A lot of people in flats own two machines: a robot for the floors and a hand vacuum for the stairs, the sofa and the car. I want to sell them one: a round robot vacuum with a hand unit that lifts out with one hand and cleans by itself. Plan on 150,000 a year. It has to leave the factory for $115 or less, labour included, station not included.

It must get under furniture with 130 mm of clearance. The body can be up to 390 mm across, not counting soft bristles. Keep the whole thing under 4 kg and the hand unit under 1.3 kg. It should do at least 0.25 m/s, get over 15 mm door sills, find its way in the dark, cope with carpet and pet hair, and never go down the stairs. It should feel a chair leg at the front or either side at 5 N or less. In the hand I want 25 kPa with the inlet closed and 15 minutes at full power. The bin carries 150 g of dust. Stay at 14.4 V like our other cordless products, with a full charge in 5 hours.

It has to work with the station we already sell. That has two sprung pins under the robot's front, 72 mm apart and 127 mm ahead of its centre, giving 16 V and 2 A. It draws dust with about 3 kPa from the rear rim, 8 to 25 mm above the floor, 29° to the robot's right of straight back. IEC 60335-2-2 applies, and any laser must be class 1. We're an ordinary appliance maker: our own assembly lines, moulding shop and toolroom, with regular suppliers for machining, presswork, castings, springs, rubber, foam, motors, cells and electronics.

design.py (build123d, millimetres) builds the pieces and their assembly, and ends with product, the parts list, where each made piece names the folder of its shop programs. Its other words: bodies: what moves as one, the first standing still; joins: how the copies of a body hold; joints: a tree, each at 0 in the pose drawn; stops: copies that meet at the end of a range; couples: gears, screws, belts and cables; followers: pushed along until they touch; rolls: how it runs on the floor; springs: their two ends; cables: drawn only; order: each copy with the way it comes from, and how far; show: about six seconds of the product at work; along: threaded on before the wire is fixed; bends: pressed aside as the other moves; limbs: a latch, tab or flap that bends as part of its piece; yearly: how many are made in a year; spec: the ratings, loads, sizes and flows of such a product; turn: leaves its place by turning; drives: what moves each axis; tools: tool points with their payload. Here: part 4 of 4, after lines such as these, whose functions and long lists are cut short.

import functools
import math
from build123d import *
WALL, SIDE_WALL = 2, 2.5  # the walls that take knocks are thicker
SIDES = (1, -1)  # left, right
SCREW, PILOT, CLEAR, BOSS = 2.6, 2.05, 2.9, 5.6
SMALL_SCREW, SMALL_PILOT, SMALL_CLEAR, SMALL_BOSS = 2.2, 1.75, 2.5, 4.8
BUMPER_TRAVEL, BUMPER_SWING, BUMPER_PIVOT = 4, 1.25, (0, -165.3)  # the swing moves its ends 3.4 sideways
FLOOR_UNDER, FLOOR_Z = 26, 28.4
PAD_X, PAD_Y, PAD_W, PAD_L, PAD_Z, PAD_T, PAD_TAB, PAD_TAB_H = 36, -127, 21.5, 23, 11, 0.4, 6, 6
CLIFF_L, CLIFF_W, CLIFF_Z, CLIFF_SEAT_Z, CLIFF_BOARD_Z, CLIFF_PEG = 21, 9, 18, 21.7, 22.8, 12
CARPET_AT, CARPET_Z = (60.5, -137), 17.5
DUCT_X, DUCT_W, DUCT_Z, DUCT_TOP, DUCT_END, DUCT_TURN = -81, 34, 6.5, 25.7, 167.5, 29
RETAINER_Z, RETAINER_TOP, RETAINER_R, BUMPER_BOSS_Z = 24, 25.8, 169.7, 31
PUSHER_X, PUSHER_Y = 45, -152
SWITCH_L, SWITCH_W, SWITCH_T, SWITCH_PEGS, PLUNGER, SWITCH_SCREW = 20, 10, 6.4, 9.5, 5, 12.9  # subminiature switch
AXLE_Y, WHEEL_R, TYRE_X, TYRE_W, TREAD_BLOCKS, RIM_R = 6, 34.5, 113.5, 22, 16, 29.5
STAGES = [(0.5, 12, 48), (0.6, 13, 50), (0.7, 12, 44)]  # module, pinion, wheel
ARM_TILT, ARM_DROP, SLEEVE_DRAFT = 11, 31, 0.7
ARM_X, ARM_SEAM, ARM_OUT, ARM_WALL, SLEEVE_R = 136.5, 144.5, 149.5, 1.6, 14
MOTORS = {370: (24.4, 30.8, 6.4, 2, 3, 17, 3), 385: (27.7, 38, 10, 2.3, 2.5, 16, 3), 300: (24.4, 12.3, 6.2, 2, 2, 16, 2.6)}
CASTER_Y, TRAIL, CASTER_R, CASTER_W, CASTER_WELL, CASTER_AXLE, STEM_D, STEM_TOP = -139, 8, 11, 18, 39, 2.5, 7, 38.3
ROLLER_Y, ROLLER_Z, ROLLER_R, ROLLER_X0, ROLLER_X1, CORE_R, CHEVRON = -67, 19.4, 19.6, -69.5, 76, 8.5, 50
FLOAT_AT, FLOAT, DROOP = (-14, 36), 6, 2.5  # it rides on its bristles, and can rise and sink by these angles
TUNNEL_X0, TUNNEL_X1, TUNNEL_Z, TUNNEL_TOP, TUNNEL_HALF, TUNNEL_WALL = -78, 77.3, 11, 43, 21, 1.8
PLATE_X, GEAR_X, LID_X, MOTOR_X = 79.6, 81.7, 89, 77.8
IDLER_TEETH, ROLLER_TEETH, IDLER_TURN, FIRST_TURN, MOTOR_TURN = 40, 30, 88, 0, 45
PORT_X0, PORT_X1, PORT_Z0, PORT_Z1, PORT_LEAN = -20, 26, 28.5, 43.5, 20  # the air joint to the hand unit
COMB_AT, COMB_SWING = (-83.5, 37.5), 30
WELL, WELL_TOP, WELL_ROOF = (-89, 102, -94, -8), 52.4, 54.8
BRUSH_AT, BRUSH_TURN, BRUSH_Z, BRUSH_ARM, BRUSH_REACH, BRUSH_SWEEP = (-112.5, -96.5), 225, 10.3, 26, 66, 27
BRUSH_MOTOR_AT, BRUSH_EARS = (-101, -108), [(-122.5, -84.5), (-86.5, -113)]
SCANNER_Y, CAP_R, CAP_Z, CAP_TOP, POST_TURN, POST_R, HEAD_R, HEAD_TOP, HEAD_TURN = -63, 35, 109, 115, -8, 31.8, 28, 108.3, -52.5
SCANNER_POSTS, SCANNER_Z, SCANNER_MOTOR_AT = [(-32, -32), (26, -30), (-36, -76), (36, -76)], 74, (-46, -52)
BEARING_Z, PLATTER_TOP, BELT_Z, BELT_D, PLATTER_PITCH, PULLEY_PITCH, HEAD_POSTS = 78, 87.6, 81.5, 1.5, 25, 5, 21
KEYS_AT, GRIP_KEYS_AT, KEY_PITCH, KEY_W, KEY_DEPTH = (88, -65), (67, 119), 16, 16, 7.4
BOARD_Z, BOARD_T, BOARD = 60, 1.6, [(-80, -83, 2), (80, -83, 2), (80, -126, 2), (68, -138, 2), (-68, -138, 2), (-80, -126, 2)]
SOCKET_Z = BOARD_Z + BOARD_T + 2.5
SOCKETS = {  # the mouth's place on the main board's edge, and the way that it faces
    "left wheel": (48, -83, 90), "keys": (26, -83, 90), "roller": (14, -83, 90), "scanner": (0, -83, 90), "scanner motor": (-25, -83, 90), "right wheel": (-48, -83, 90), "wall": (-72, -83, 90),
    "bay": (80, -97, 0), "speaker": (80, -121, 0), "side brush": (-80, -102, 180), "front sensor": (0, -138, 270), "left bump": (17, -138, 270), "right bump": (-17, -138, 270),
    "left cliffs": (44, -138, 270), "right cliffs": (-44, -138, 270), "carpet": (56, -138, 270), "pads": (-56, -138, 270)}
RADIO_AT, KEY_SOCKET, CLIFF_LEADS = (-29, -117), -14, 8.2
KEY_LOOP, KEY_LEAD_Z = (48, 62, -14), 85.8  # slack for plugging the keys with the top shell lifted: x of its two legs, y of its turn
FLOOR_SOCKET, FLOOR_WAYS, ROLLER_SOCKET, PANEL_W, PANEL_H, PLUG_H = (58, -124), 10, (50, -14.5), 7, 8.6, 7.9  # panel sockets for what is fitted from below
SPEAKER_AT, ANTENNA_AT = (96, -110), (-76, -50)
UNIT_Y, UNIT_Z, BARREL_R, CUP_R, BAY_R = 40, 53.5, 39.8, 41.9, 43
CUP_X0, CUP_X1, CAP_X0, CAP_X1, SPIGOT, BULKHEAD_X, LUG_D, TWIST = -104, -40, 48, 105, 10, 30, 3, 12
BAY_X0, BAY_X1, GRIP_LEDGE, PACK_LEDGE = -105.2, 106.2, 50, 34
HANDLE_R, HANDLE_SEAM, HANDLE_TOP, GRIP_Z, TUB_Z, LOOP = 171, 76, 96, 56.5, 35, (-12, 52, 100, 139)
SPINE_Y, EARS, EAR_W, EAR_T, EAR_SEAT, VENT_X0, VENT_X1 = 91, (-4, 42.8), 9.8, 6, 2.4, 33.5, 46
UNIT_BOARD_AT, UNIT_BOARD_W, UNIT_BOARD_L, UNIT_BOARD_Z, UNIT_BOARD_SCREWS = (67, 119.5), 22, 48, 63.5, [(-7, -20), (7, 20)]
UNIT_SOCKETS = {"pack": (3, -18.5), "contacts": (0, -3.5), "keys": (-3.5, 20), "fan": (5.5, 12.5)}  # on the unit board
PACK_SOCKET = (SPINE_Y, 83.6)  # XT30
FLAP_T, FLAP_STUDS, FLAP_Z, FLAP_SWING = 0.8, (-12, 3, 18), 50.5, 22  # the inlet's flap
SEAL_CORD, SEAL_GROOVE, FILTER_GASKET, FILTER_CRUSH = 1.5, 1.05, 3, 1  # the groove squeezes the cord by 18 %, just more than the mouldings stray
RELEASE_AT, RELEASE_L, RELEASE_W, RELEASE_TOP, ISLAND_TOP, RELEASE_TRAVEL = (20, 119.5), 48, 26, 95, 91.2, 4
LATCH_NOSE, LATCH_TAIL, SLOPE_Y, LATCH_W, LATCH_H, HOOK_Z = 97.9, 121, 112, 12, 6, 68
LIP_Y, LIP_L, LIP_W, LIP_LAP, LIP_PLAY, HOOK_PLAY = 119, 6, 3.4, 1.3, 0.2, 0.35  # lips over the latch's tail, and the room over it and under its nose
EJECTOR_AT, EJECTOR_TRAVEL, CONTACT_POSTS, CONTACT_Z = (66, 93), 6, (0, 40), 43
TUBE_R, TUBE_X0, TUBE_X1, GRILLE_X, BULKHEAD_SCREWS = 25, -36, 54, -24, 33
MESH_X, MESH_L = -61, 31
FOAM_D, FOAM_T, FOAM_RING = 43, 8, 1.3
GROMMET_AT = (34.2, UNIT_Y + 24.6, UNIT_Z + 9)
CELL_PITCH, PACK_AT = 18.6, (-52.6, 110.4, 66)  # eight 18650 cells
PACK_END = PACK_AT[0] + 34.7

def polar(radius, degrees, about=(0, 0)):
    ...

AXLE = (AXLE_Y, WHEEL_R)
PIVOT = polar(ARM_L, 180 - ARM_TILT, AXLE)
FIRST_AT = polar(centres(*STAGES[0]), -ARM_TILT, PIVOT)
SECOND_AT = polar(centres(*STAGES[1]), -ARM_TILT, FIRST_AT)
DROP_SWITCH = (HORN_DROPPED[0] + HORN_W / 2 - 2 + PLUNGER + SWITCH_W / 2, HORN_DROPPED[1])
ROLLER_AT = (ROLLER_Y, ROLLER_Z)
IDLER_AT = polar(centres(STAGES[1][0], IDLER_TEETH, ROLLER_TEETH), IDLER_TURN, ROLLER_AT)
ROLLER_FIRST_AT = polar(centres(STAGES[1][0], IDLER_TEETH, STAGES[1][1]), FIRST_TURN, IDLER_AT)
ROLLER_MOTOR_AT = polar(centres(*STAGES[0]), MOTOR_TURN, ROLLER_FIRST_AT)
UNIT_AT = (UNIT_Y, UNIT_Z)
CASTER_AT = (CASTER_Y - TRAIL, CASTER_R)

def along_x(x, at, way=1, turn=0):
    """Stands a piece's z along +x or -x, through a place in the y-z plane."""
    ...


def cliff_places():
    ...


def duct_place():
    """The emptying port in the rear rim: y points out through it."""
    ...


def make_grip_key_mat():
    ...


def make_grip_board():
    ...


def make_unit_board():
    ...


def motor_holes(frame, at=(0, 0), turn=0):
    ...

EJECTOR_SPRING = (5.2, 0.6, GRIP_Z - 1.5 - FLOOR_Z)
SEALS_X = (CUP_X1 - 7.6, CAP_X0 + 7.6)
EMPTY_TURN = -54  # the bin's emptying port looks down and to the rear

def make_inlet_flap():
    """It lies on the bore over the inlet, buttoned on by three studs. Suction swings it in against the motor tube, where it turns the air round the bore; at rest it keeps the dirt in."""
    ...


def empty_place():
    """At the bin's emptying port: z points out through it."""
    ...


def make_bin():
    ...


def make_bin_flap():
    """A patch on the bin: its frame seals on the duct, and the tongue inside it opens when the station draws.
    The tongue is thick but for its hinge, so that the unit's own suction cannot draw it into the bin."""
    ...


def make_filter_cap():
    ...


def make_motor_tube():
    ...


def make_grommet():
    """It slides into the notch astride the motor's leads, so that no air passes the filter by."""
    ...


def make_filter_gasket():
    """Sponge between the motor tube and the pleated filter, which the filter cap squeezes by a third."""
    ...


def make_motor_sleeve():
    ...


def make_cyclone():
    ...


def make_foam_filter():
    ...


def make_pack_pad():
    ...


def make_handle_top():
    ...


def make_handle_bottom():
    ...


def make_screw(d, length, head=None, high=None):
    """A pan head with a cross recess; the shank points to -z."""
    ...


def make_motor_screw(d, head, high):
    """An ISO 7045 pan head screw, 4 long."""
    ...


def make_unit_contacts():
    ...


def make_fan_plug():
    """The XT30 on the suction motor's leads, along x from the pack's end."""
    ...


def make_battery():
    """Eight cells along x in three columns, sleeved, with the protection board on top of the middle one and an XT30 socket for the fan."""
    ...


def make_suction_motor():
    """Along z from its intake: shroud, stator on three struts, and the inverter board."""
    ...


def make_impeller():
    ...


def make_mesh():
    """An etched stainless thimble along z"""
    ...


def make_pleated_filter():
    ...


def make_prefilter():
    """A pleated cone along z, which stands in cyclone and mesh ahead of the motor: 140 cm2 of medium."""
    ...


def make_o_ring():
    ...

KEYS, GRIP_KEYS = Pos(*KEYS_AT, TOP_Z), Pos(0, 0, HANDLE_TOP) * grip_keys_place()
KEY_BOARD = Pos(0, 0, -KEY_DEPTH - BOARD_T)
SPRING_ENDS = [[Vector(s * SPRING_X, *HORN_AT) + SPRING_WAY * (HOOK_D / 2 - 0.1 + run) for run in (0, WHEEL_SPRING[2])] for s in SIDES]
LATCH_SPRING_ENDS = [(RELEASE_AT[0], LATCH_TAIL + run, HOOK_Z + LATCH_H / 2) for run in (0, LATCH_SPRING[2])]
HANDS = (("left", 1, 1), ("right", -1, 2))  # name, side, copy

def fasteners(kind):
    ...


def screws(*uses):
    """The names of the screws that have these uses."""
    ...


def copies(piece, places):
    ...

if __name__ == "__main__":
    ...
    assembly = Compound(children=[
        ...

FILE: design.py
        Location() * make_inlet_flap(),  # Inlet flap-1
        Location() * make_bin(),  # Bin-1
        empty_place() * make_bin_flap(),  # Bin flap-1
        *copies(make_o_ring(), [along_x(x, UNIT_AT) for x in SEALS_X]),  # Barrel seal
        Location() * make_filter_cap(),  # Filter cap-1
        along_x(TUBE_X1 + FILTER_GASKET - FILTER_CRUSH, UNIT_AT) * make_pleated_filter(),  # Pleated filter-1
        along_x(TUBE_X1 - FILTER_CRUSH, UNIT_AT) * make_filter_gasket(),  # Filter gasket-1
        Location() * make_motor_tube(),  # Motor tube-1
        Pos(GROMMET_AT) * Rot(-70, 0, 0) * Pos(0, 0, -0.75) * make_grommet(),  # Grommet-1
        Pos(0, *UNIT_AT) * make_motor_sleeve(),  # Motor sleeve-1
        along_x(GRILLE_X + WALL + 2.5, UNIT_AT) * make_suction_motor(),  # Suction motor-1
        along_x(GRILLE_X + WALL + 2.5, UNIT_AT) * make_impeller(),  # Impeller-1
        along_x(GRILLE_X - FOAM_T, UNIT_AT) * make_foam_filter(),  # Foam filter-1
        Pos(0, *UNIT_AT) * make_cyclone(),  # Cyclone-1
        along_x(TUBE_X0 + 4, UNIT_AT, -1) * make_prefilter(),  # Prefilter-1
        along_x(MESH_X, UNIT_AT, -1) * make_mesh(),  # Mesh-1
        Location() * make_handle_bottom(),  # Handle bottom-1
        Location() * make_handle_top(),  # Handle top-1
        Pos(*PACK_AT) * make_battery(),  # Battery-1
        Pos(PACK_END, *PACK_SOCKET) * make_fan_plug(),  # Fan plug-1
        Pos(*UNIT_BOARD_AT, UNIT_BOARD_Z) * make_unit_board(),  # Unit board-1
        Pos(*PACK_AT[:2], TUB_Z + WALL) * make_pack_pad(),  # Battery pad-1
        Pos(RELEASE_AT[0], SPINE_Y) * make_unit_contacts(),  # Unit contacts-1
        GRIP_KEYS * make_grip_key_mat(),  # Grip key mat-1
        GRIP_KEYS * KEY_BOARD * make_grip_board(),  # Grip board-1
        *copies(make_screw(SCREW, 8), fasteners("Screw")),  # Screw
        *copies(make_screw(SMALL_SCREW, 6.5), fasteners("Small screw")),  # Small screw
        *copies(make_screw(SCREW, 7, head=9, high=2), fasteners("Washer screw")),  # Washer screw
        *copies(make_motor_screw(2.5, 5, 2.1), fasteners("Motor screw")),  # Motor screw
        *copies(make_motor_screw(3, 5.6, 2.4), fasteners("Wheel motor screw")),  # Wheel motor screw
        *copies(make_motor_screw(2, 4, 1.6), fasteners("Scanner motor screw")),  # Scanner motor screw
    ])

# ---------------------------------------------------------------- Product

GREY, BLACK, SLATE, RED, WHITE = "#565b64 plastic", "#2b2a30 plastic", "#5a5e68 plastic", "#e8392c plastic", "#e9e6dc plastic"
GLOSS, RUBBER, POM = "#141416 plastic", "#303034 rubber", "acetal (POM)"

MADE = {  # the pane and the cliff lenses are dyed dark and pass infrared
    "Chassis": ("PC-ABS V0", GLOSS), "Bottom cover": ("ABS", BLACK), "Top shell": ("ABS", GREY), "Bumper": ("PC-ABS", GREY), "Bumper retainer": ("ABS", BLACK),
    "Leaf spring": ("stainless spring steel 301", "stainless steel"), "Sensor bezel": ("ABS", "#2e3037 plastic"), "Sensor pane": ("PC", "#0d0b0b plastic"),
    "Cliff holder": ("ABS", "#2a2a30 plastic"), "Cliff lens": ("PC", "#3c3c44 plastic"), "Cliff board": ("FR4", "green"), "Charging pad": ("brass C260", "nickel"), "Label": ("PET", "#343338 plastic"),
    "Emptying duct": ("ABS", GLOSS), "Port flap": ("rubber", RUBBER), "Main board": ("FR4", "green"), "Key mat": ("silicone", "smoked clear"), "Key board": ("FR4", "green"),
    "Counterweight": ("mild steel S235", "zinc steel"), "Crevice tool": ("PP", "#4b4f57 plastic"), "Release button": ("ABS", RED), "Latch": (POM, GLOSS), "Latch spring": ("stainless steel 304", "stainless steel"),
    "Ejector": (POM, GLOSS), "Ejector spring": ("spring steel", "steel"),
    "Left wheel housing": ("ABS", GLOSS), "Right wheel housing": ("ABS", GLOSS), "Left arm case": ("ABS", GLOSS), "Right arm case": ("ABS", GLOSS), "Arm cover": ("PA6", GLOSS),
    "Pinion": ("PA6", WHITE), "Roller pinion": ("PA6", WHITE), "First gear": (POM, WHITE), "Second gear": ("PA6", WHITE), "Output gear": (POM, WHITE), "Wheel hub": ("ABS", BLACK), "Tyre": ("TPE", "#3a3a3e rubber"),
    "Wheel spring": ("spring steel", "steel"), "Caster fork": (POM, GLOSS), "Caster roller": ("PA6", BLACK),
    "Roller housing": ("ABS", GLOSS), "Gear lid": ("PA6", GLOSS), "Idler": ("PA6", WHITE), "Roller gear": (POM, WHITE), "Roller core": ("ABS", GLOSS), "Roller fins": ("TPE", "#5c5e63 rubber"),
    "Bearing block": (POM, BLACK), "Comb": (POM, GLOSS), "Port gasket": ("rubber", RUBBER), "Guard": ("ABS", SLATE), "Rubber strip": ("rubber", "#26262a rubber"), "Felt pad": ("felt", "#77776c felt"),
    "Brush core": (POM, "#fa4b3e plastic"), "Brush body": ("TPE", RUBBER),
    "Scanner base": ("ABS", GLOSS), "Platter": ("ABS", GLOSS), "Scanner head": ("ABS", "#202126 plastic"), "Pulley": (POM, WHITE), "Turret cap": ("PC-ABS", "#45484f plastic"),
    "Barrel": ("PC", "clear"), "Bin": ("PC", "clear"), "Bin flap": ("rubber", RUBBER), "Filter cap": ("PC", "#15161b plastic"), "Motor tube": ("PC-ABS V0", GLOSS), "Motor sleeve": ("silicone", RUBBER),
    "Grommet": ("rubber", RUBBER), "Foam filter": ("foam", "#222222 foam"), "Cyclone": ("ABS", BLACK), "Handle bottom": ("PC-ABS V0", BLACK), "Handle top": ("PC-ABS V0", BLACK), "Battery pad": ("foam", "#222222 foam"),
    "Grip key mat": ("silicone", "smoked clear"), "Grip board": ("FR4", "green"), "Unit board": ("FR4", "green"), "Inlet flap": ("rubber", RUBBER), "Filter gasket": ("foam", "#222222 foam"),
}
MOTOR_THREADS = {
    frame: [{"male": False, "d": MOTORS[frame][4], "pitch": pitch, "from": [*p, 0], "to": [*p, -MOTORS[frame][6]]} for p in motor_holes(frame)] for frame, pitch in ((370, 0.5), (385, 0.45), (300, 0.4))}
WHEEL_MOTOR = "brushed DC motor 370, 14.4 V 4 W 4700 rpm, with 8-pole magnet disc and Hall encoder"
ROLLER_MOTOR = "brushed DC motor 385, 14.4 V 12 W 11000 rpm"
SCANNER_MOTOR = "brushed DC motor 300, 5 V 0.3 W 1500 rpm"
BRUSH_MOTOR = "brushed DC motor with 40:1 gearbox, 14.4 V 1.5 W 180 rpm"
SUCTION_MOTOR = "brushless suction motor 14.4 V 200 W 90000 rpm, with inverter board"
DETECTOR = "detector switch 30 V 0.1 A with sprung plunger, trips at 0.4 mm, 4.5 mm travel"


def bought(name, grams, finish, material="steel", **more):
    return {"bought": name, "grams": grams, "finish": finish, "material": material, **more}


BOUGHT = {
    "Screw": {"bought": "TAPPING 2.6x8", "finish": "blackened steel"},
    "Small screw": {"bought": "TAPPING 2.2x6.5", "finish": "blackened steel"},
    "Washer screw": bought("washer-head thread-forming screw 2.6 x 7", 0.9, "zinc steel", threads=[{"male": True, "d": SCREW, "pitch": -1.17, "from": [0, 0, 0], "to": [0, 0, -7]}]),
    "Motor screw": {"bought": "ISO7045 M2.5x4"}, "Wheel motor screw": {"bought": "ISO7045 M3x4"}, "Scanner motor screw": {"bought": "ISO7045 M2x4"},  # set with thread lock
    "Gear pin": {"bought": "ISO2338 2x12"}, "Second gear pin": {"bought": "ISO2338 2.5x16"}, "Caster axle": {"bought": "ISO2338 2.5x26"},  # gear pins and teeth get a grease for plastics before their covers go on
    "Comb pin": bought("half-length grooved pin 2 x 8, ISO 8745", 0.2, "steel"),
    "Roller bearing outer": {"bought": "BEARING 624"}, "Roller bearing inner": {"bought": "BEARING 624"},
    "Scanner bearing outer": {"bought": "BEARING 6805"}, "Scanner bearing inner": {"bought": "BEARING 6805"},
    "Wheel bush": bought("oiled sintered bronze bush 8 x 11 x 8", 2.4, "bronze", "sintered bronze"),
    "Roller bush": bought("oiled sintered bronze bush 12 x 15 x 3", 1.3, "bronze", "sintered bronze"),
    "Wheel motor": bought(WHEEL_MOTOR, 55, "zinc steel", threads=MOTOR_THREADS[370]), "Wheel motor shaft": bought(WHEEL_MOTOR, 3, "steel"),
    "Roller motor": bought(ROLLER_MOTOR, 78, "zinc steel", threads=MOTOR_THREADS[385]), "Roller motor shaft": bought(ROLLER_MOTOR, 1.3, "steel"),
    "Scanner motor": bought(SCANNER_MOTOR, 21, "zinc steel", threads=MOTOR_THREADS[300]), "Scanner motor shaft": bought(SCANNER_MOTOR, 0.6, "steel"),
    "Brush gearmotor": bought(BRUSH_MOTOR, 42, GLOSS, "ABS"), "Brush stub": bought(BRUSH_MOTOR, 3, RED, POM),
    "Suction motor": bought(SUCTION_MOTOR, 135, "aluminium", "aluminium"), "Impeller": bought(SUCTION_MOTOR, 20, "aluminium", "aluminium"),
    "Switch": bought(DETECTOR, 2, GLOSS, "PA6"), "Switch plunger": bought(DETECTOR, 0.1, RED, POM),
    "Front sensor": bought("obstacle sensor 5 V 1 W: two line lasers, camera and dock receivers", 28, GLOSS, "ABS"),
    "Wall sensor": bought("infrared wall sensor 3.3 V 0.1 W", 7, "#17171a plastic", "PC"),
    "Carpet sensor": bought("ultrasonic carpet sensor 12 mm, 3.3 V", 2, GLOSS, "ABS"),
    "Speaker": bought("speaker 20 mm, 8 ohm 1 W", 5, "zinc steel"), "Antenna": bought("adhesive 2.4 GHz antenna", 0.5, GLOSS, "PET"),
    "Laser core": bought("class 1 laser rangefinder core 5 V 1 W, with receiving coil and optical link", 30, "#050505 plastic", "ABS"),
    "Scanner coil": bought("power coil with optical receiver and index sensor, 5 V", 7, "copper", "copper"),
    "Scanner belt": bought("round rubber belt 1.5 x 180", 0.4, "black rubber", "rubber"),  # stretched by a tenth
    "Bay contacts": bought("six-pin sprung contact block 30 V 15 A, bronze in nylon", 5, GLOSS, "phosphor bronze"), "Unit contacts": bought("six-pad contact plate 30 V 15 A, bronze in nylon", 3, GLOSS, "phosphor bronze"),
    "Battery": bought("Li-ion pack 14.4 V 5200 mAh, eight 18650 cells 4S2P, with protection board, fuse and thermistor", 395, "#2f5fb0 plastic"),
    "Floor socket": bought("keyed panel-mount wire-to-wire socket, 10 ways at 2 mm, 3 A", 1.5, WHITE, "PA6"), "Floor plug": bought("keyed latching wire plug, 10 ways at 2 mm, 3 A", 1, WHITE, "PA6"),
    "Roller socket": bought("keyed panel-mount wire-to-wire socket, 2 ways at 2 mm, 3 A", 0.6, WHITE, "PA6"), "Roller plug": bought("keyed latching wire plug, 2 ways at 2 mm, 3 A", 0.3, WHITE, "PA6"),
    "Fan plug": bought("XT30 plug 15 A", 1, "yellow plastic", "PA6"),
    "Barrel seal": {"bought": "ORING 76x1.5", "material": "silicone"},  # 40 Shore A: it presses with 55 N in all, and a cup turns with 1 to 2 N m
    "Mesh": bought("etched stainless mesh thimble 34 x 31", 7, "#a8957c paint", "stainless steel 304"),
    "Pleated filter": bought("pleated HEPA cartridge 64 x 48 with ABS end caps", 24, "white paper", "ABS"),
    "Prefilter": bought("washable pleated filter cone 47 x 56 with rubber rim", 14, "white paper", "PP"),
    "Bristle row": bought("nylon bristle strip 137 x 10 with T-shaped back", 3, "#0c0c0d plastic", "PA6", flexible=True),
    "Tuft": bought("nylon bristle bundle 50 long", 0.3, "#151517 plastic", "PA6", flexible=True),
}
PIECES = {**{name: {"folder": name.lower().replace(" ", "_"), "material": material, "finish": finish} for name, (material, finish) in MADE.items()}, **BOUGHT}
for springy in ("Leaf spring", "Label"):
    PIECES[springy]["flexible"] = True
PIECES["Charging pad"]["set"] = True

X, Y, Z, DOWN = [1, 0, 0], [0, 1, 0], [0, 0, 1], [0, 0, -1]


def ones(*pieces):
    return [f"{piece}-1" for piece in pieces]


def several(piece, count):
    return [f"{piece}-{k + 1}" for k in range(count)]


def put(names, way=None, travel=30, **more):
    step = {"put": [names] if isinstance(names, str) else names, **more}
    return {**step, "from": way, "travel": travel} if way else step


def group(name, *steps):
    return {"group": name, "steps": list(steps)}


def hinge(name, on, moves, at, axis, **more):
    return {"name": name, "type": "hinge", "on": on, "moves": moves, "at": list(at), "axis": axis, **more}


def slide(name, on, moves, at, axis, travel, **more):
    return {"name": name, "type": "slide", "on": on, "moves": moves, "at": list(at), "axis": axis, "range": travel, **more}


def wheel_module(hand, s, k):
    """What one wheel module adds to each list of the product."""
    case, housing, arm = f"{hand.capitalize()} arm case-1", f"{hand.capitalize()} wheel housing-1", f"{hand} arm"
    outboard, inboard, x = [s, 0, 0], [-s, 0, 0], s * ARM_SEAM
    stage = lambda follows, drive, teeth, between: {"follows": f"{hand} {follows}", "drive": f"{hand} {drive}", "ratio": -teeth[2] / teeth[1], "between": [f"{piece}-{k}" for piece in between]}
    return {
        "bodies": {
            arm: [case, f"Arm cover-{k}", f"Wheel motor-{k}", f"Gear pin-{k}", f"Second gear pin-{k}", f"Wheel bush-{k}", *screws(arm, f"{hand} motor"), screws(f"{hand} hooks")[0]],
            f"{hand} wheel": [f"Wheel hub-{k}", f"Tyre-{k}", f"Output gear-{k}", *screws(f"{hand} hub")],
            f"{hand} second gear": [f"Second gear-{k}"], f"{hand} first gear": [f"First gear-{k}"],
            f"{hand} rotor": [f"Wheel motor shaft-{k}", f"Pinion-{k}"], f"{hand} drop plunger": [f"Switch plunger-{k}"],
        },
        "joins": [[f"{piece}-{k}", case, "press"] for piece in ("Gear pin", "Second gear pin", "Wheel bush")]
        + [[f"Pinion-{k}", f"Wheel motor shaft-{k}", "press"], [f"Tyre-{k}", f"Wheel hub-{k}", "overmould"], [f"Switch-{k}", housing, "press"]],
        "joints": [
            hinge(f"{hand} suspension", "frame", arm, (s * TYRE_X, *PIVOT), [-1, 0, 0], range=[0, ARM_DROP], lifted=True),
            hinge(f"{hand} wheel", arm, f"{hand} wheel", (s * (TYRE_X + TYRE_W / 2), *AXLE), X),
            hinge(f"{hand} second gear", arm, f"{hand} second gear", (x, *SECOND_AT), X),
            hinge(f"{hand} first gear", arm, f"{hand} first gear", (x, *FIRST_AT), X),
            hinge(f"{hand} rotor", arm, f"{hand} rotor", (s * ARM_X, *PIVOT), X),
            slide(f"{hand} drop switch", "frame", f"{hand} drop plunger", (s * (ARM_X + 1), *DROP_SWITCH), Y, [0, PLUNGER - 0.5]),
        ],
        "stops": [{"joint": f"{hand} suspension", "at": end, "between": [case, housing]} for end in (0, ARM_DROP)],
        "couples": [
            stage("second gear", "wheel", STAGES[2], ("Second gear", "Output gear")),
            stage("first gear", "second gear", STAGES[1], ("First gear", "Second gear")),
            stage("rotor", "first gear", STAGES[0], ("Pinion", "First gear")),
        ],
        "followers": [{"joint": f"{hand} drop switch", "between": [f"Switch plunger-{k}", case], "toward": -1}],
        "springs": [{"copy": f"Wheel spring-{k}", "from": [arm, list(SPRING_ENDS[k - 1][0])], "to": ["frame", list(SPRING_ENDS[k - 1][1])]}],
        "drives": [{"joint": f"{hand} wheel", "by": [f"Wheel motor-{k}", f"Wheel motor shaft-{k}"], "rated": 0.33, "peak": 0.6, "speed": 500}],
        "order": [
            group(f"{hand} tyre", put(f"Wheel hub-{k}"), put(f"Tyre-{k}", in_place="poured")),
            group(arm, put(case), put([f"Wheel bush-{k}", f"Gear pin-{k}", f"Second gear pin-{k}"], outboard),
                  put([f"Wheel motor-{k}", f"Wheel motor shaft-{k}"], inboard, 45), put(screws(f"{hand} motor"), outboard), put(f"Pinion-{k}", outboard),
                  put([f"First gear-{k}", f"Output gear-{k}"], outboard, 40), put(f"Second gear-{k}", outboard), put(f"Arm cover-{k}", outboard), put(screws(arm), outboard),
                  put(f"@{hand} tyre", inboard, 45), put(screws(f"{hand} hub"), inboard)),
            group(f"{hand} wheel module", put(housing), put(f"@{arm}", outboard, 55), put(screws(f"{hand} stop"), outboard),
                  put([f"Switch-{k}", f"Switch plunger-{k}"], outboard), put(screws(f"{hand} switch"), outboard), put(f"Wheel spring-{k}", outboard), put(screws(f"{hand} hooks"), outboard)),
        ],
    }


LEFT, RIGHT = (wheel_module(*hand) for hand in HANDS)
WHEELS = {key: {**LEFT[key], **RIGHT[key]} if key == "bodies" else LEFT[key] + RIGHT[key] for key in LEFT}
TWIST_OFF = {"at": [0, *UNIT_AT], "axis": X, "angle": TWIST}


def lead(d, colour, corners, start="frame", end=None, aside=0):
    """A core that runs beside a path with rounded corners; only its last point may ride on another body."""
    points = [Vector(*corner) for corner in corners]
    ways = [(b - a).normalized() for a, b in zip(points, points[1:])]
    beside = ways[0].cross(Vector(Z if abs(ways[0].Z) < 0.99 else Y)).normalized() * aside
    through = [(points[0] + beside, ways[0])]
    for corner, before, after in zip(points[1:], ways, ways[1:]):
        reach = (3.5 * d + 3 * abs(aside)) * math.tan(math.radians(before.get_angle(after)) / 2)
        through.append((corner - before * reach + beside, before))
        beside -= (before + after) * (beside.dot(after) / (1 + before.dot(after)))
        through.append((corner + after * reach + beside, after))
    through.append((points[-1] + beside, ways[-1]))
    bodies = [start] * (len(through) - 1) + [end or start]
    return {"d": d, "finish": f"{colour} plastic", "through": [[body, [round(v, 2) for v in at], [round(v, 3) for v in way]] for body, (at, way) in zip(bodies, through)]}


def twin(d, colour, *path, **bodies):
    """Feed and black return, side by side."""
    return [lead(d, shade, *path, aside=s * d / 2, **bodies) for shade, s in zip((colour, "black"), SIDES)]


def plug(name, run, aside=0):
    """From a socket of the main board straight out to the first corner."""
    x, y, way = SOCKETS[name]
    mouth = polar(aside, way + 90, (x, y))
    return [(*mouth, SOCKET_Z), (*polar(run, way, mouth), SOCKET_Z)]


def to_floor(name, aside, x):
    """From a front socket round the board's edge and down into a floor socket."""
    start = plug(name, 5.5, aside)
    return [*start, (*start[1][:2], 53.5), (x, FLOOR_SOCKET[1], 47), (x, FLOOR_SOCKET[1], FLOOR_Z + PANEL_H)]


def slack(x, row):
    """From a floor plug through a loop over the bottom cover."""
    s, y = math.copysign(1, x), FLOOR_SOCKET[1]
    return [(x, y, FLOOR_Z - PLUG_H), (x, y, 15), (x - s * 2, y + 25 - 2.2 * row, 15), (s * (14 + 2.2 * row), y + 25 - 2.2 * row, 15), (s * (14 + 2.2 * row), y + 9, 17 + 2.2 * row)]


def key_loop():
    """Under the deck, to the rear and back."""
    out, back, turn = KEY_LOOP
    return [(x, y, KEY_LEAD_Z) for x, y in ((out, KEYS_AT[1]), (out, turn), (back, turn), (back, KEYS_AT[1]))]


def on_unit_board(name):
    """Down into an upright socket of the unit board."""
    x, y = (a + b for a, b in zip(UNIT_BOARD_AT, UNIT_SOCKETS[name]))
    return [(x, y, 80), (x, y, UNIT_BOARD_Z + BOARD_T + 4)]


def cliff_lead(k):
    return tuple((cliff_places()[k] * Pos((1, -1, -1, 1)[k] * CLIFF_LEADS, 0, CLIFF_BOARD_Z + 2)).position)


def side_leads(hand, s, k):
    at = lambda *corners: [(s * x, y, z) for x, y, z in corners]
    encoder, tags = polar(9, -ARM_TILT, PIVOT), DROP_SWITCH[0] + SWITCH_W / 2 + 3
    return [
        *twin(1.5, "red", [*plug(f"{hand} wheel", 9, s), *at((70, -70, 77), (ARM_X - 35.2, -56, 80), (ARM_X - 35.2, encoder[0] + 0.9, 72), (ARM_X - 35.2, encoder[0] + 0.9, encoder[1] + 4.4))], end=f"{hand} arm"),
        *twin(0.9, "yellow", [*plug(f"{hand} wheel", 13, -4 * s), *at((68, -66, 76), (100, -26, 84), (108, -11, 88), (ARM_X + 1, -11, 86), (ARM_X + 1, tags, DROP_SWITCH[1] + 7.5))]),
        *twin(0.9, "blue", [*plug(f"{hand} bump", 5.5), *at((17, -143.5, 53), (22, -123, 44), (PUSHER_X - 7.5, -123, 33), (PUSHER_X - 7.5, PUSHER_Y + PLUNGER + SWITCH_W + 3, FLOOR_Z + SWITCH_T / 2))]),
        *twin(1.1, "orange", to_floor(f"{hand} cliffs", 0, s * 55)),
        *twin(0.9, "orange", [*slack(s * 54, 2), *at((44, -116, 23.5), (47, -133, 24.3), (55, -141, 24.5)), cliff_lead(k - 1)]),
        *twin(0.9, "orange", [*slack(s * 56.5, 1), *at((66, -115, 22), (88, -121, 23.5), (112, -110, 23.5), (136, -84, 23.5), (147, -63, 25)), cliff_lead(k + 1)]),
    ]


ROLLER_TAG = polar(MOTORS[385][0] / 2 - 3, MOTOR_TURN, ROLLER_MOTOR_AT)
FAN_LEAD_X = GROMMET_AT[0] + 2
# Supply rails, and what each cable reaches:
#   pack 14.4 V, 20 A through its protection board: by an XT30 plug the suction motor's inverter (14 A), and by a light lead with the thermistor the unit board
#   unit board: 3.3 V and a controller for the grip's keys and the fan's speed line; a 5 A fuse and a MOSFET feed the contact plate, which is dead until the bay grounds its sense pad
#   pads 16 V, 2 A from the station: fuse, surge diode, a step-up to 20 V and a BQ24610 charger, which wakes and charges a flat pack by itself (1.4 A, 16.8 V, thermistor)
#   bay contacts, through a 5 A fuse and the main switch (start key, then the controller), to VBAT: DRV8870 bridges for each wheel (limit 0.7 A) and the roller (2.2 A),
#   and a MOSFET with shunt and resettable fuse for the side brush (0.4 A)
#   5 V, 3 A from the step-down, which VBAT or the station feeds: voice amplifier and speaker, scanner motor (MOSFET); through a load switch the front sensor and the scanner coil, which feeds the laser core
#   3.3 V, 0.8 A: controller, radio and antenna, inertial sensor, Hall encoders, wall and carpet sensors, keys, and the cliff sensors, whose emitters the controller pulses to take daylight off the reading
#   cliff sensors, carpet sensor and pads are plugged into the two floor sockets, the roller motor into the socket in the roof of its well
#   bumper and drop switches go to the controller, which stops the drives; a drop that ends as the torque is taken off was a climb, and it drives on; there is no stop button or brake
CABLES = [
    *(cable for hand in HANDS for cable in side_leads(*hand)),
    *twin(1.8, "red", [*plug("bay", 14), (104, -102, 68), (123, -96, 76), (123, -35, 92), (123, 83.5, 92), (123, 83.5, 33.2), (58, 83.2, 33.2), (14, 88.5, 32.2), (14, 88.5, CONTACT_Z)]),
    *twin(1.3, "red", [*plug("roller", 40), (22, -18, 71), (*ROLLER_SOCKET, 71), (*ROLLER_SOCKET, WELL_ROOF + PANEL_H)]),
    *twin(1.3, "red", [(*ROLLER_SOCKET, WELL_ROOF - PLUG_H), (*ROLLER_SOCKET, 20), (MOTOR_X - 41.3, ROLLER_TAG[0], 20), (MOTOR_X - 41.3, ROLLER_TAG[0], 50), (MOTOR_X - 40.5, *ROLLER_TAG)], end="roller housing"),
    *twin(1, "red", [*plug("side brush", 6), (BRUSH_MOTOR_AT[0] + 7.5, BRUSH_MOTOR_AT[1] + 2, SOCKET_Z)]),
    *twin(1.3, "white", [*plug("scanner", 20), (0, SCANNER_Y, SCANNER_Z)]),
    *twin(1, "red", [*plug("scanner motor", 22), (SCANNER_MOTOR_AT[0] + 15, SCANNER_MOTOR_AT[1], 60.3), (SCANNER_MOTOR_AT[0] + 9.5, SCANNER_MOTOR_AT[1], 60.3)]),
    *twin(1.1, "white", plug("front sensor", 10)),
    *twin(1, "white", [*plug("keys", 18), (KEY_LOOP[0], KEYS_AT[1], SOCKET_Z), *key_loop(), (KEYS_AT[0] + KEY_SOCKET, KEYS_AT[1], KEY_LEAD_Z)]),
    *twin(0.9, "white", [*plug("wall", 8), (-88, -81, 64), (-134, -79, 63), (-145, -64, 63), (-150.4, -49.9, 63)]),
    *twin(0.9, "purple", [*plug("speaker", 12), (SPEAKER_AT[0] - 2, SPEAKER_AT[1] - 5, 45), (SPEAKER_AT[0] - 2, SPEAKER_AT[1] - 5, FLOOR_Z + 4.5)]),
    *twin(0.9, "green", to_floor("carpet", 0, 60.5)),
    *twin(0.9, "green", [*slack(60.5, 0), (68, -112, 19), (68, -131, 23.6), (CARPET_AT[0], CARPET_AT[1], CARPET_Z + 5.7)]),
    *(lead(1.5, colour, to_floor("pads", s, s - 60.5)) for colour, s in zip(("red", "black"), SIDES)),
    lead(1.5, "red", [*slack(-59.5, 0), (-40, -117, 17), (-PAD_X - PAD_W / 2 + 1.5, PAD_Y, 14.6)]),
    lead(1.5, "black", [*slack(-62, 3)[:4], (-6, -112, 20), (22, -113, 16), (PAD_X - PAD_W / 2 + 1.5, PAD_Y + 1, 14.6)]),
    lead(1.1, "grey", [(RADIO_AT[0], RADIO_AT[1] + 5, SOCKET_Z + 0.6), (-58, -96, 69), (-66, -80, 69), (ANTENNA_AT[0], -72, 56), (ANTENNA_AT[0], ANTENNA_AT[1] - 15, WELL_ROOF + 0.95)]),
    *twin(1.9, "red", [(PACK_END + 16, *PACK_SOCKET), (11, *PACK_SOCKET), (19.5, SPINE_Y, GROMMET_AT[2]), (FAN_LEAD_X, SPINE_Y, GROMMET_AT[2]), (FAN_LEAD_X, UNIT_Y + 16.5, GROMMET_AT[2])], "hand unit"),
    *twin(1.5, "red", [(PACK_END, 95.6, 89), (46, 95.6, 89), (58, 95.6, 86), *on_unit_board("pack")], "hand unit"),
    *twin(1.5, "red", [(10, SPINE_Y, GRIP_Z + 4), (10, SPINE_Y, 68), (18, 86.4, 82), (61, 86.4, 82), *on_unit_board("contacts")], "hand unit"),
    *twin(0.9, "blue", [(FAN_LEAD_X + 1, UNIT_Y + 15.5, GROMMET_AT[2]), (FAN_LEAD_X + 2.85, UNIT_Y + 20, GROMMET_AT[2]), (FAN_LEAD_X + 2.85, 85, GROMMET_AT[2]), (33, 95.6, 72), (33, 95.6, 81), (60, 95.6, 81), *on_unit_board("fan")], "hand unit"),
    *twin(0.9, "white", [(GRIP_KEYS_AT[0], GRIP_KEYS_AT[1] + KEY_SOCKET, 84.8), (GRIP_KEYS_AT[0], 99, 84.8), (58, 101, 82), (58, 125, 80), *on_unit_board("keys")], "hand unit"),
]

product = {
    "name": "Robot vacuum cleaner with lift-out hand unit",
    "yearly": 150000,
    "pieces": PIECES,
    "bodies": {
        "frame": ["Chassis-1"],
        **WHEELS["bodies"],
        "bumper": [*ones("Bumper", "Bumper retainer"), *screws("retainer")],
        "left bump plunger": ["Switch plunger-3"], "right bump plunger": ["Switch plunger-4"],
        "caster fork": [*ones("Caster fork", "Caster axle"), *screws("caster")], "caster roller": ["Caster roller-1"],
        "roller housing": [*ones("Roller housing", "Gear lid", "Roller motor", "Roller bush", "Bearing block", "Roller bearing inner", "Port gasket", "Guard", "Rubber strip"),
                           "Gear pin-3", "Gear pin-4", *several("Comb pin", 2), *several("Felt pad", 2), *screws("gear lid", "roller motor")],
        "roller": [*ones("Roller core", "Roller fins", "Roller bearing outer", "Roller gear"), *several("Bristle row", 2)],
        "idler": ["Idler-1"], "roller first gear": ["First gear-3"], "roller rotor": ["Roller motor shaft-1", "Roller pinion-1"], "comb": ["Comb-1"],
        "side brush": [*ones("Brush stub", "Brush core", "Brush body"), *several("Tuft", 3)],
        "scanner head": [*ones("Platter", "Laser core", "Scanner head", "Scanner bearing outer"), *screws("head")], "scanner rotor": ones("Scanner motor shaft", "Pulley"),
        "release button": ["Release button-1"], "latch": ["Latch-1"], "ejector": ["Ejector-1"],
        "hand unit": [*ones("Barrel", "Bin", "Bin flap", "Grommet", "Filter cap", "Pleated filter", "Motor tube", "Motor sleeve", "Suction motor", "Foam filter", "Cyclone", "Mesh",
                            "Handle bottom", "Handle top", "Battery", "Battery pad", "Unit contacts", "Grip key mat", "Grip board", "Unit board", "Fan plug", "Inlet flap", "Prefilter", "Filter gasket"),
                      *several("Barrel seal", 2), *screws("handle", "ears", "upper ears", "grip keys", "motor tube", "unit board")],
        "impeller": ["Impeller-1"],
    },
    "joins": [
        *WHEELS["joins"],
        *([switch, "Chassis-1", "press"] for switch in ("Switch-3", "Switch-4")),
        *([holder, "Bottom cover-1", "press"] for holder in several("Cliff holder", 4)), *([board, holder, "press"] for board, holder in zip(several("Cliff board", 4), several("Cliff holder", 4))),
        *([lens, f"Cliff holder-{k // 2 + 1}", "press"] for k, lens in enumerate(several("Cliff lens", 8))),
        *([socket, "Chassis-1", "snap"] for socket in (*several("Floor socket", 2), "Roller socket-1")),
        *([socket.replace("socket", "plug"), socket, "press"] for socket in (*several("Floor socket", 2), "Roller socket-1")),
        *([plate, "Bottom cover-1", "stake"] for plate in several("Charging pad", 2)),  # tabs folded over
        *([*ones(a, b), how] for a, b, how in (
            ("Emptying duct", "Bottom cover", "weld"),  # ultrasonically
            ("Bin", "Barrel", "snap"), ("Filter cap", "Barrel", "snap"),  # twist locks, which their seals' friction keeps shut
            ("Caster axle", "Caster fork", "press"),  # it snaps into two slots, which grip it
            ("Sensor pane", "Sensor bezel", "glue"), ("Carpet sensor", "Bottom cover", "press"), ("Label", "Bottom cover", "glue"),
            ("Port flap", "Emptying duct", "glue"), ("Speaker", "Chassis", "glue"), ("Antenna", "Chassis", "glue"), ("Crevice tool", "Top shell", "rests"),
            ("Roller bush", "Roller housing", "press"), ("Roller bearing inner", "Bearing block", "press"), ("Roller bearing outer", "Roller core", "press"),
            ("Roller fins", "Roller core", "overmould"), ("Port gasket", "Roller housing", "glue"), ("Guard", "Roller housing", "snap"), ("Rubber strip", "Guard", "glue"),
            ("Brush core", "Brush stub", "snap"), ("Brush body", "Brush core", "overmould"),
            ("Scanner bearing inner", "Scanner base", "glue"), ("Scanner bearing outer", "Platter", "glue"), ("Scanner coil", "Scanner base", "glue"), ("Laser core", "Platter", "press"),
            ("Pulley", "Scanner motor shaft", "press"), ("Bin flap", "Bin", "glue"), ("Motor sleeve", "Motor tube", "press"), ("Grommet", "Motor tube", "glue"),
            ("Suction motor", "Motor sleeve", "press"), ("Inlet flap", "Barrel", "snap"), ("Prefilter", "Cyclone", "press"), ("Filter gasket", "Pleated filter", "glue"), ("Fan plug", "Battery", "press"),
            ("Cyclone", "Motor tube", "snap"), ("Mesh", "Cyclone", "press"), ("Battery pad", "Handle bottom", "glue"), ("Unit contacts", "Handle bottom", "glue"))),
        ["Roller pinion-1", "Roller motor shaft-1", "press"],
        *([pin, "Roller housing-1", "press"] for pin in ("Gear pin-3", "Gear pin-4", *several("Comb pin", 2))),
        *([felt, "Guard-1", "glue"] for felt in several("Felt pad", 2)),
        *(["Roller fins-1", row, "overmould"] for row in several("Bristle row", 2)),
        *(["Brush body-1", tuft, "overmould"] for tuft in several("Tuft", 3)),
    ],
    "joints": [
        *WHEELS["joints"],
        {**slide("bumper", "frame", "bumper", (*BUMPER_PIVOT, RETAINER_Z), Y, {"slide": [0, BUMPER_TRAVEL], "turn": [-BUMPER_SWING, BUMPER_SWING]}), "type": "turn-slide", "about": Z},
        *(slide(f"{hand} bump switch", "frame", f"{hand} bump plunger", (s * PUSHER_X, PUSHER_Y, FLOOR_Z + SWITCH_T / 2), Y, [0, PLUNGER - 0.5]) for hand, s, _ in HANDS),
        hinge("caster swivel", "frame", "caster fork", (0, CASTER_Y, FLOOR_Z), Z),
        hinge("caster roll", "caster fork", "caster roller", (0, *CASTER_AT), X),
        hinge("roller float", "frame", "roller housing", (0, *FLOAT_AT), [-1, 0, 0], range=[-DROOP, FLOAT], holds_by="load", lifted=True),  # its weight lowers it and the floor lifts it
        hinge("roller", "roller housing", "roller", (0, *ROLLER_AT), X),
        hinge("idler", "roller housing", "idler", (GEAR_X, *IDLER_AT), X),
        hinge("roller first gear", "roller housing", "roller first gear", (GEAR_X, *ROLLER_FIRST_AT), X),
        hinge("roller rotor", "roller housing", "roller rotor", (MOTOR_X, *ROLLER_MOTOR_AT), X),
        hinge("comb", "roller housing", "comb", (0, *COMB_AT), X, range=[0, COMB_SWING], holds_by="load"),  # the bristles drag it to either stop
        hinge("side brush", "frame", "side brush", (*BRUSH_AT, FLOOR_Z), Z),
        hinge("scanner", "frame", "scanner head", (0, SCANNER_Y, BEARING_Z), Z),
        hinge("scanner rotor", "frame", "scanner rotor", (*SCANNER_MOTOR_AT, SCANNER_Z), Z),
        slide("release", "frame", "release button", (*RELEASE_AT, ISLAND_TOP), DOWN, [0, RELEASE_TRAVEL], holds_by="hand"),  # the latch's spring lifts it again through the wedge
        slide("latch", "frame", "latch", (RELEASE_AT[0], SLOPE_Y, HOOK_Z), Y, [0, RELEASE_TRAVEL]),
        slide("ejector", "frame", "ejector", (*EJECTOR_AT, GRIP_LEDGE), Z, [0, EJECTOR_TRAVEL]),
        slide("lift out", "frame", "hand unit", (0, *UNIT_AT), Z, [0, 90], comes_out=True, after={"release": RELEASE_TRAVEL}, holds_by="hand"),  # when seated, the latch holds it
        hinge("impeller", "hand unit", "impeller", (0, *UNIT_AT), X),
    ],
    "stops": [
        *WHEELS["stops"],
        *({"joint": joint, "at": at, "between": ones(a, b)} for joint, at, a, b in (
            ("bumper.slide", 0, "Bumper retainer", "Chassis"), ("bumper.slide", BUMPER_TRAVEL, "Bumper", "Chassis"),
            ("roller float", -DROOP, "Roller housing", "Bottom cover"), ("roller float", FLOAT, "Roller housing", "Chassis"),
            ("comb", 0, "Comb", "Roller housing"), ("comb", COMB_SWING, "Comb", "Roller housing"),
            ("release", 0, "Release button", "Top shell"), ("release", RELEASE_TRAVEL, "Release button", "Chassis"),
            ("lift out", 0, "Handle bottom", "Top shell"))),
    ],
    "couples": [
        *WHEELS["couples"],
        {"follows": "idler", "drive": "roller", "ratio": -ROLLER_TEETH / IDLER_TEETH, "between": ["Idler-1", "Roller gear-1"]},
        {"follows": "roller first gear", "drive": "idler", "ratio": -IDLER_TEETH / STAGES[1][1], "between": ["First gear-3", "Idler-1"]},
        {"follows": "roller rotor", "drive": "roller first gear", "ratio": -STAGES[0][2] / STAGES[0][1], "between": ["Roller pinion-1", "First gear-3"]},
        {"follows": "scanner rotor", "drive": "scanner", "between": ["Pulley-1", "Platter-1"], "belt": "Scanner belt-1"},
    ],
    "followers": [
        *WHEELS["followers"],
        *({"joint": f"{hand} bump switch", "between": [f"Switch plunger-{k + 2}", "Bumper-1"], "toward": -1} for hand, _, k in HANDS),
        {"joint": "latch", "between": ["Latch-1", "Release button-1"], "toward": -1},
        {"joint": "ejector", "between": ["Ejector-1", "Handle bottom-1"], "toward": 1},
    ],
    "springs": [
        *WHEELS["springs"],
        {"copy": "Latch spring-1", "from": ["latch", list(LATCH_SPRING_ENDS[0])], "to": ["frame", list(LATCH_SPRING_ENDS[1])]},
        {"copy": "Ejector spring-1", "from": ["frame", [*EJECTOR_AT, FLOOR_Z]], "to": ["ejector", [*EJECTOR_AT, FLOOR_Z + EJECTOR_SPRING[2]]]},
    ],
    "limbs": [{"name": "inlet flap", "of": "Inlet flap-1", "box": [[PORT_X0 - 4, 0, PORT_Z0 - 4], [PORT_X1 + 3, 20, FLAP_Z - 3]], "at": [0, UNIT_Y - 36.4, FLAP_Z - 3], "axis": X, "range": [0, FLAP_SWING]}],
    "bends": [["Port gasket-1", "Barrel-1"], *([leaf, "Bumper-1"] for leaf in several("Leaf spring", 2)), *([row, "Comb-1"] for row in ("Roller fins-1", *several("Bristle row", 2)))],
    "rolls": {"along": [0, -1, 0], "wheels": [["left wheel", "Tyre-1"], ["right wheel", "Tyre-2"], ["caster roll", "Caster roller-1"]]},
    "drives": [
        *WHEELS["drives"],
        {"joint": "roller", "by": ones("Roller motor", "Roller motor shaft"), "rated": 0.08, "peak": 0.15, "speed": 7200},
        {"joint": "side brush", "by": ones("Brush gearmotor", "Brush stub"), "rated": 0.04, "peak": 0.12, "speed": 1080},
        {"joint": "scanner", "by": ones("Scanner motor", "Scanner motor shaft"), "rated": 0.004, "peak": 0.012, "speed": 1800},
        {"joint": "impeller", "by": ones("Suction motor", "Impeller"), "rated": 0.018, "peak": 0.03, "speed": 540000},
    ],
    "tools": [{"on": "Bin-1", "at": [DUCT_X, *UNIT_AT], "payload_kg": 0.15}],
    "cables": CABLES,
    "order": [
        *WHEELS["order"],
        group("caster", put("Caster fork-1"), group("caster wheel", put("Caster roller-1"), put("Caster axle-1", X)), put("@caster wheel", DOWN)),
        group("front sensor", put("Sensor bezel-1"), put("Sensor pane-1", Y), put("Front sensor-1", Y), put(screws("bezel"), Y)),
        group("scanner head", put("Platter-1"), put("Laser core-1", Z), put("Scanner head-1", Z), put(screws("head"), Z)),
        group("scanner", put("Scanner base-1"), put("Scanner coil-1", DOWN), put(ones("Scanner motor", "Scanner motor shaft"), DOWN), put(screws("scanner motor"), Z), put("Pulley-1", Z),
              put(ones("Scanner bearing inner", "Scanner bearing outer"), Z), put("@scanner head", Z), put("Scanner belt-1", in_place="opened")),
        group("top", put("Top shell-1"), put("Turret cap-1", Z), put(screws("cap"), DOWN), put("Key mat-1", DOWN, 80), put("Key board-1", DOWN, 80), put(screws("keys"), DOWN, 80)),
        group("roller", put("Roller core-1"), put("Bristle row-1", Z), put("Bristle row-2", DOWN), put("Roller fins-1", in_place="poured"),
              put(ones("Roller bearing outer", "Roller bearing inner"), [-1, 0, 0]), put("Bearing block-1", [-1, 0, 0])),
        group("guard", put("Guard-1"), put(["Rubber strip-1", *several("Felt pad", 2)], DOWN)),
        group("roller module", put("Roller housing-1"), put("Comb-1", DOWN, 40), put("Comb pin-1", [-1, 0, 0]), put("Comb pin-2", X), put(["Roller bush-1", "Gear pin-3", "Gear pin-4"], X),
              put(ones("Roller motor", "Roller motor shaft"), path=[[-5, 0, 0], [0, 0, 4], [-6.7, 0, 0], [0, 0, 40]]), put(screws("roller motor"), X), put(["Roller pinion-1", "Roller gear-1"], X), put("Idler-1", X), put("First gear-3", X),
              put("Gear lid-1", X), put(screws("gear lid"), X), put("Port gasket-1", Y), put("@roller", path=[[-6.5, 0, 0], [0, 0, -50]]), put("@guard", DOWN)),
        group("bottom", put("Bottom cover-1"), put([*several("Cliff holder", 4), "Carpet sensor-1", "Emptying duct-1"], Z), put(several("Cliff lens", 8), Z), put(several("Cliff board", 4), Z),
              put("Port flap-1", list(duct_place().y_axis.direction)), put([*several("Charging pad", 2), "Label-1"], DOWN)),
        group("side brush", put("Brush core-1"), put(several("Tuft", 3), DOWN), put("Brush body-1", in_place="poured")),

        group("motor tube", put("Motor tube-1"), put("Motor sleeve-1", X, 90), put(ones("Suction motor", "Impeller"), X, 90), put("Grommet-1", X), put("Foam filter-1", [-1, 0, 0])),
        group("handle top", put("Handle top-1"), put("Grip key mat-1", DOWN), put("Grip board-1", DOWN), put(screws("grip keys"), DOWN)),
        group("handle", put("Handle bottom-1"), put("Unit contacts-1", DOWN), put(ones("Battery pad", "Unit board"), Z, 50), put(screws("unit board"), Z)),
        group("cyclone", put("Cyclone-1"), put("Prefilter-1", X, 70), put("Mesh-1", [-1, 0, 0], 40)),
        group("filter", put("Pleated filter-1"), put("Filter gasket-1", [-1, 0, 0])),
        group("latch", put("Latch-1"), put("Latch spring-1", Y)),
        group("bin", put("Bin-1"), put("Bin flap-1", [0, *polar(1, EMPTY_TURN)])),
        # The fan's plugs go out through the spout and into the open handle, which is closed once they are connected
        group("hand unit", put("Barrel-1"), put(several("Barrel seal", 2), in_place="opened"), put("Inlet flap-1", path=[[0, 12, 0], [-90, 0, 0]]), put("@motor tube", X, 160), put(screws("motor tube"), X, 40),
              put("@handle", Y, 40), put(screws("ears"), DOWN), put(screws("upper ears"), Z), put("Battery-1", Z, 60), put("Fan plug-1", path=[[8, 0, 0], [0, 0, 30]]), put("@handle top", Z), put(screws("handle"), DOWN, 50),
              put("@cyclone", [-1, 0, 0], 40), put("@filter", X), put("Filter cap-1", X, 60, turn=TWIST_OFF), put("@bin", [-1, 0, 0], 60, turn=TWIST_OFF)),
        put("Chassis-1"),
        put("@caster", DOWN), put(screws("caster"), Z),
        put(["@left wheel module"], Z, 90), put(["@right wheel module"], Z, 90), put(screws("wheel housings"), Z, 70),
        put(ones("Brush gearmotor", "Brush stub"), Z, 80), put(screws("brush drive"), Z, 70),
        *(put([f"Switch-{k}", f"Switch plunger-{k}"], Z, 70) for k in (3, 4)), put(screws("bumper switches"), Z, 70),
        put([*several("Leaf spring", 2), *several("Floor socket", 2), *ones("Roller socket", "Wall sensor", "Speaker", "Antenna", "Bay contacts")], Z, 70), put("@front sensor", Z, 70), put(screws("leaf springs", "sensors", "contacts"), Z, 70),
        put(several("Counterweight", 2), Z, 60), put(screws("counterweights"), Z), put("Main board-1", Z), put(screws("main board"), Z), put("@scanner", Z), put(screws("scanner"), Z, 40),
        put("@latch", path=[[0, -LIP_L, 0], [0, 0, 30]]), put("Ejector spring-1", Z, 60), put("Ejector-1", Z, 60), put("Release button-1", Z, 60),
        put("@top", Z, 100), put(screws("shell"), DOWN, 90),
        put("Bumper-1", [0, -1, 0], 180), put("Bumper retainer-1", DOWN), put(screws("retainer"), DOWN),
        # Roller module and bottom cover are plugged in from below, on leads with 60 mm of slack, and then pushed home
        put("Roller plug-1", DOWN, 60), put("@roller module", DOWN, 80), put(several("Floor plug", 2), DOWN), put("@bottom", DOWN, 40), put(screws("cover"), DOWN), put("@side brush", DOWN),
        put("@hand unit", Z, 100, aside={"Latch-1": [0, 3, 0]}), put("Crevice tool-1", Z),
    ],
    "show": [
        {"move": {"scanner": 720, "impeller": 1440}, "seconds": 1, "steady": True},
        {"move": {"roll": 300, "caster swivel": 180, "scanner": 2160, "side brush": 1080, "roller": 2160, "impeller": 4320}, "seconds": 2, "steady": True},
        {"move": {"bumper.turn": BUMPER_SWING}, "seconds": 0.2},
        {"move": {"bumper.turn": 0}, "seconds": 0.2},
        {"move": {"bumper.slide": BUMPER_TRAVEL, "roller float": FLOAT}, "seconds": 0.3},
        {"move": {"roll": 150, "bumper.slide": 0, "roller float": 0, "caster swivel": 0, "scanner": 2880, "side brush": 1440, "roller": 1440}, "seconds": 1},
        {"move": {"release": RELEASE_TRAVEL}, "seconds": 0.4},
        {"move": {"lift out": 90}, "seconds": 1},
        {"move": {"lift out": 0}, "seconds": 0.8},
        {"move": {"release": 0}, "seconds": 0.3},
    ],
    "spec": {"size": [350, 348, None], "grams": 3400, "volts": 14.4, "work": [{"drive": "release", "by": "finger", "out": "latch", "travel": RELEASE_TRAVEL}],
             "flows": [{"of": "air", "in": [0, ROLLER_Y + TUNNEL_HALF + 6, PORT_Z0 + 7], "out": [RELEASE_AT[0] + 2, SPINE_Y, HANDLE_TOP - 1], "open": {"inlet flap": FLAP_SWING}}]},
}
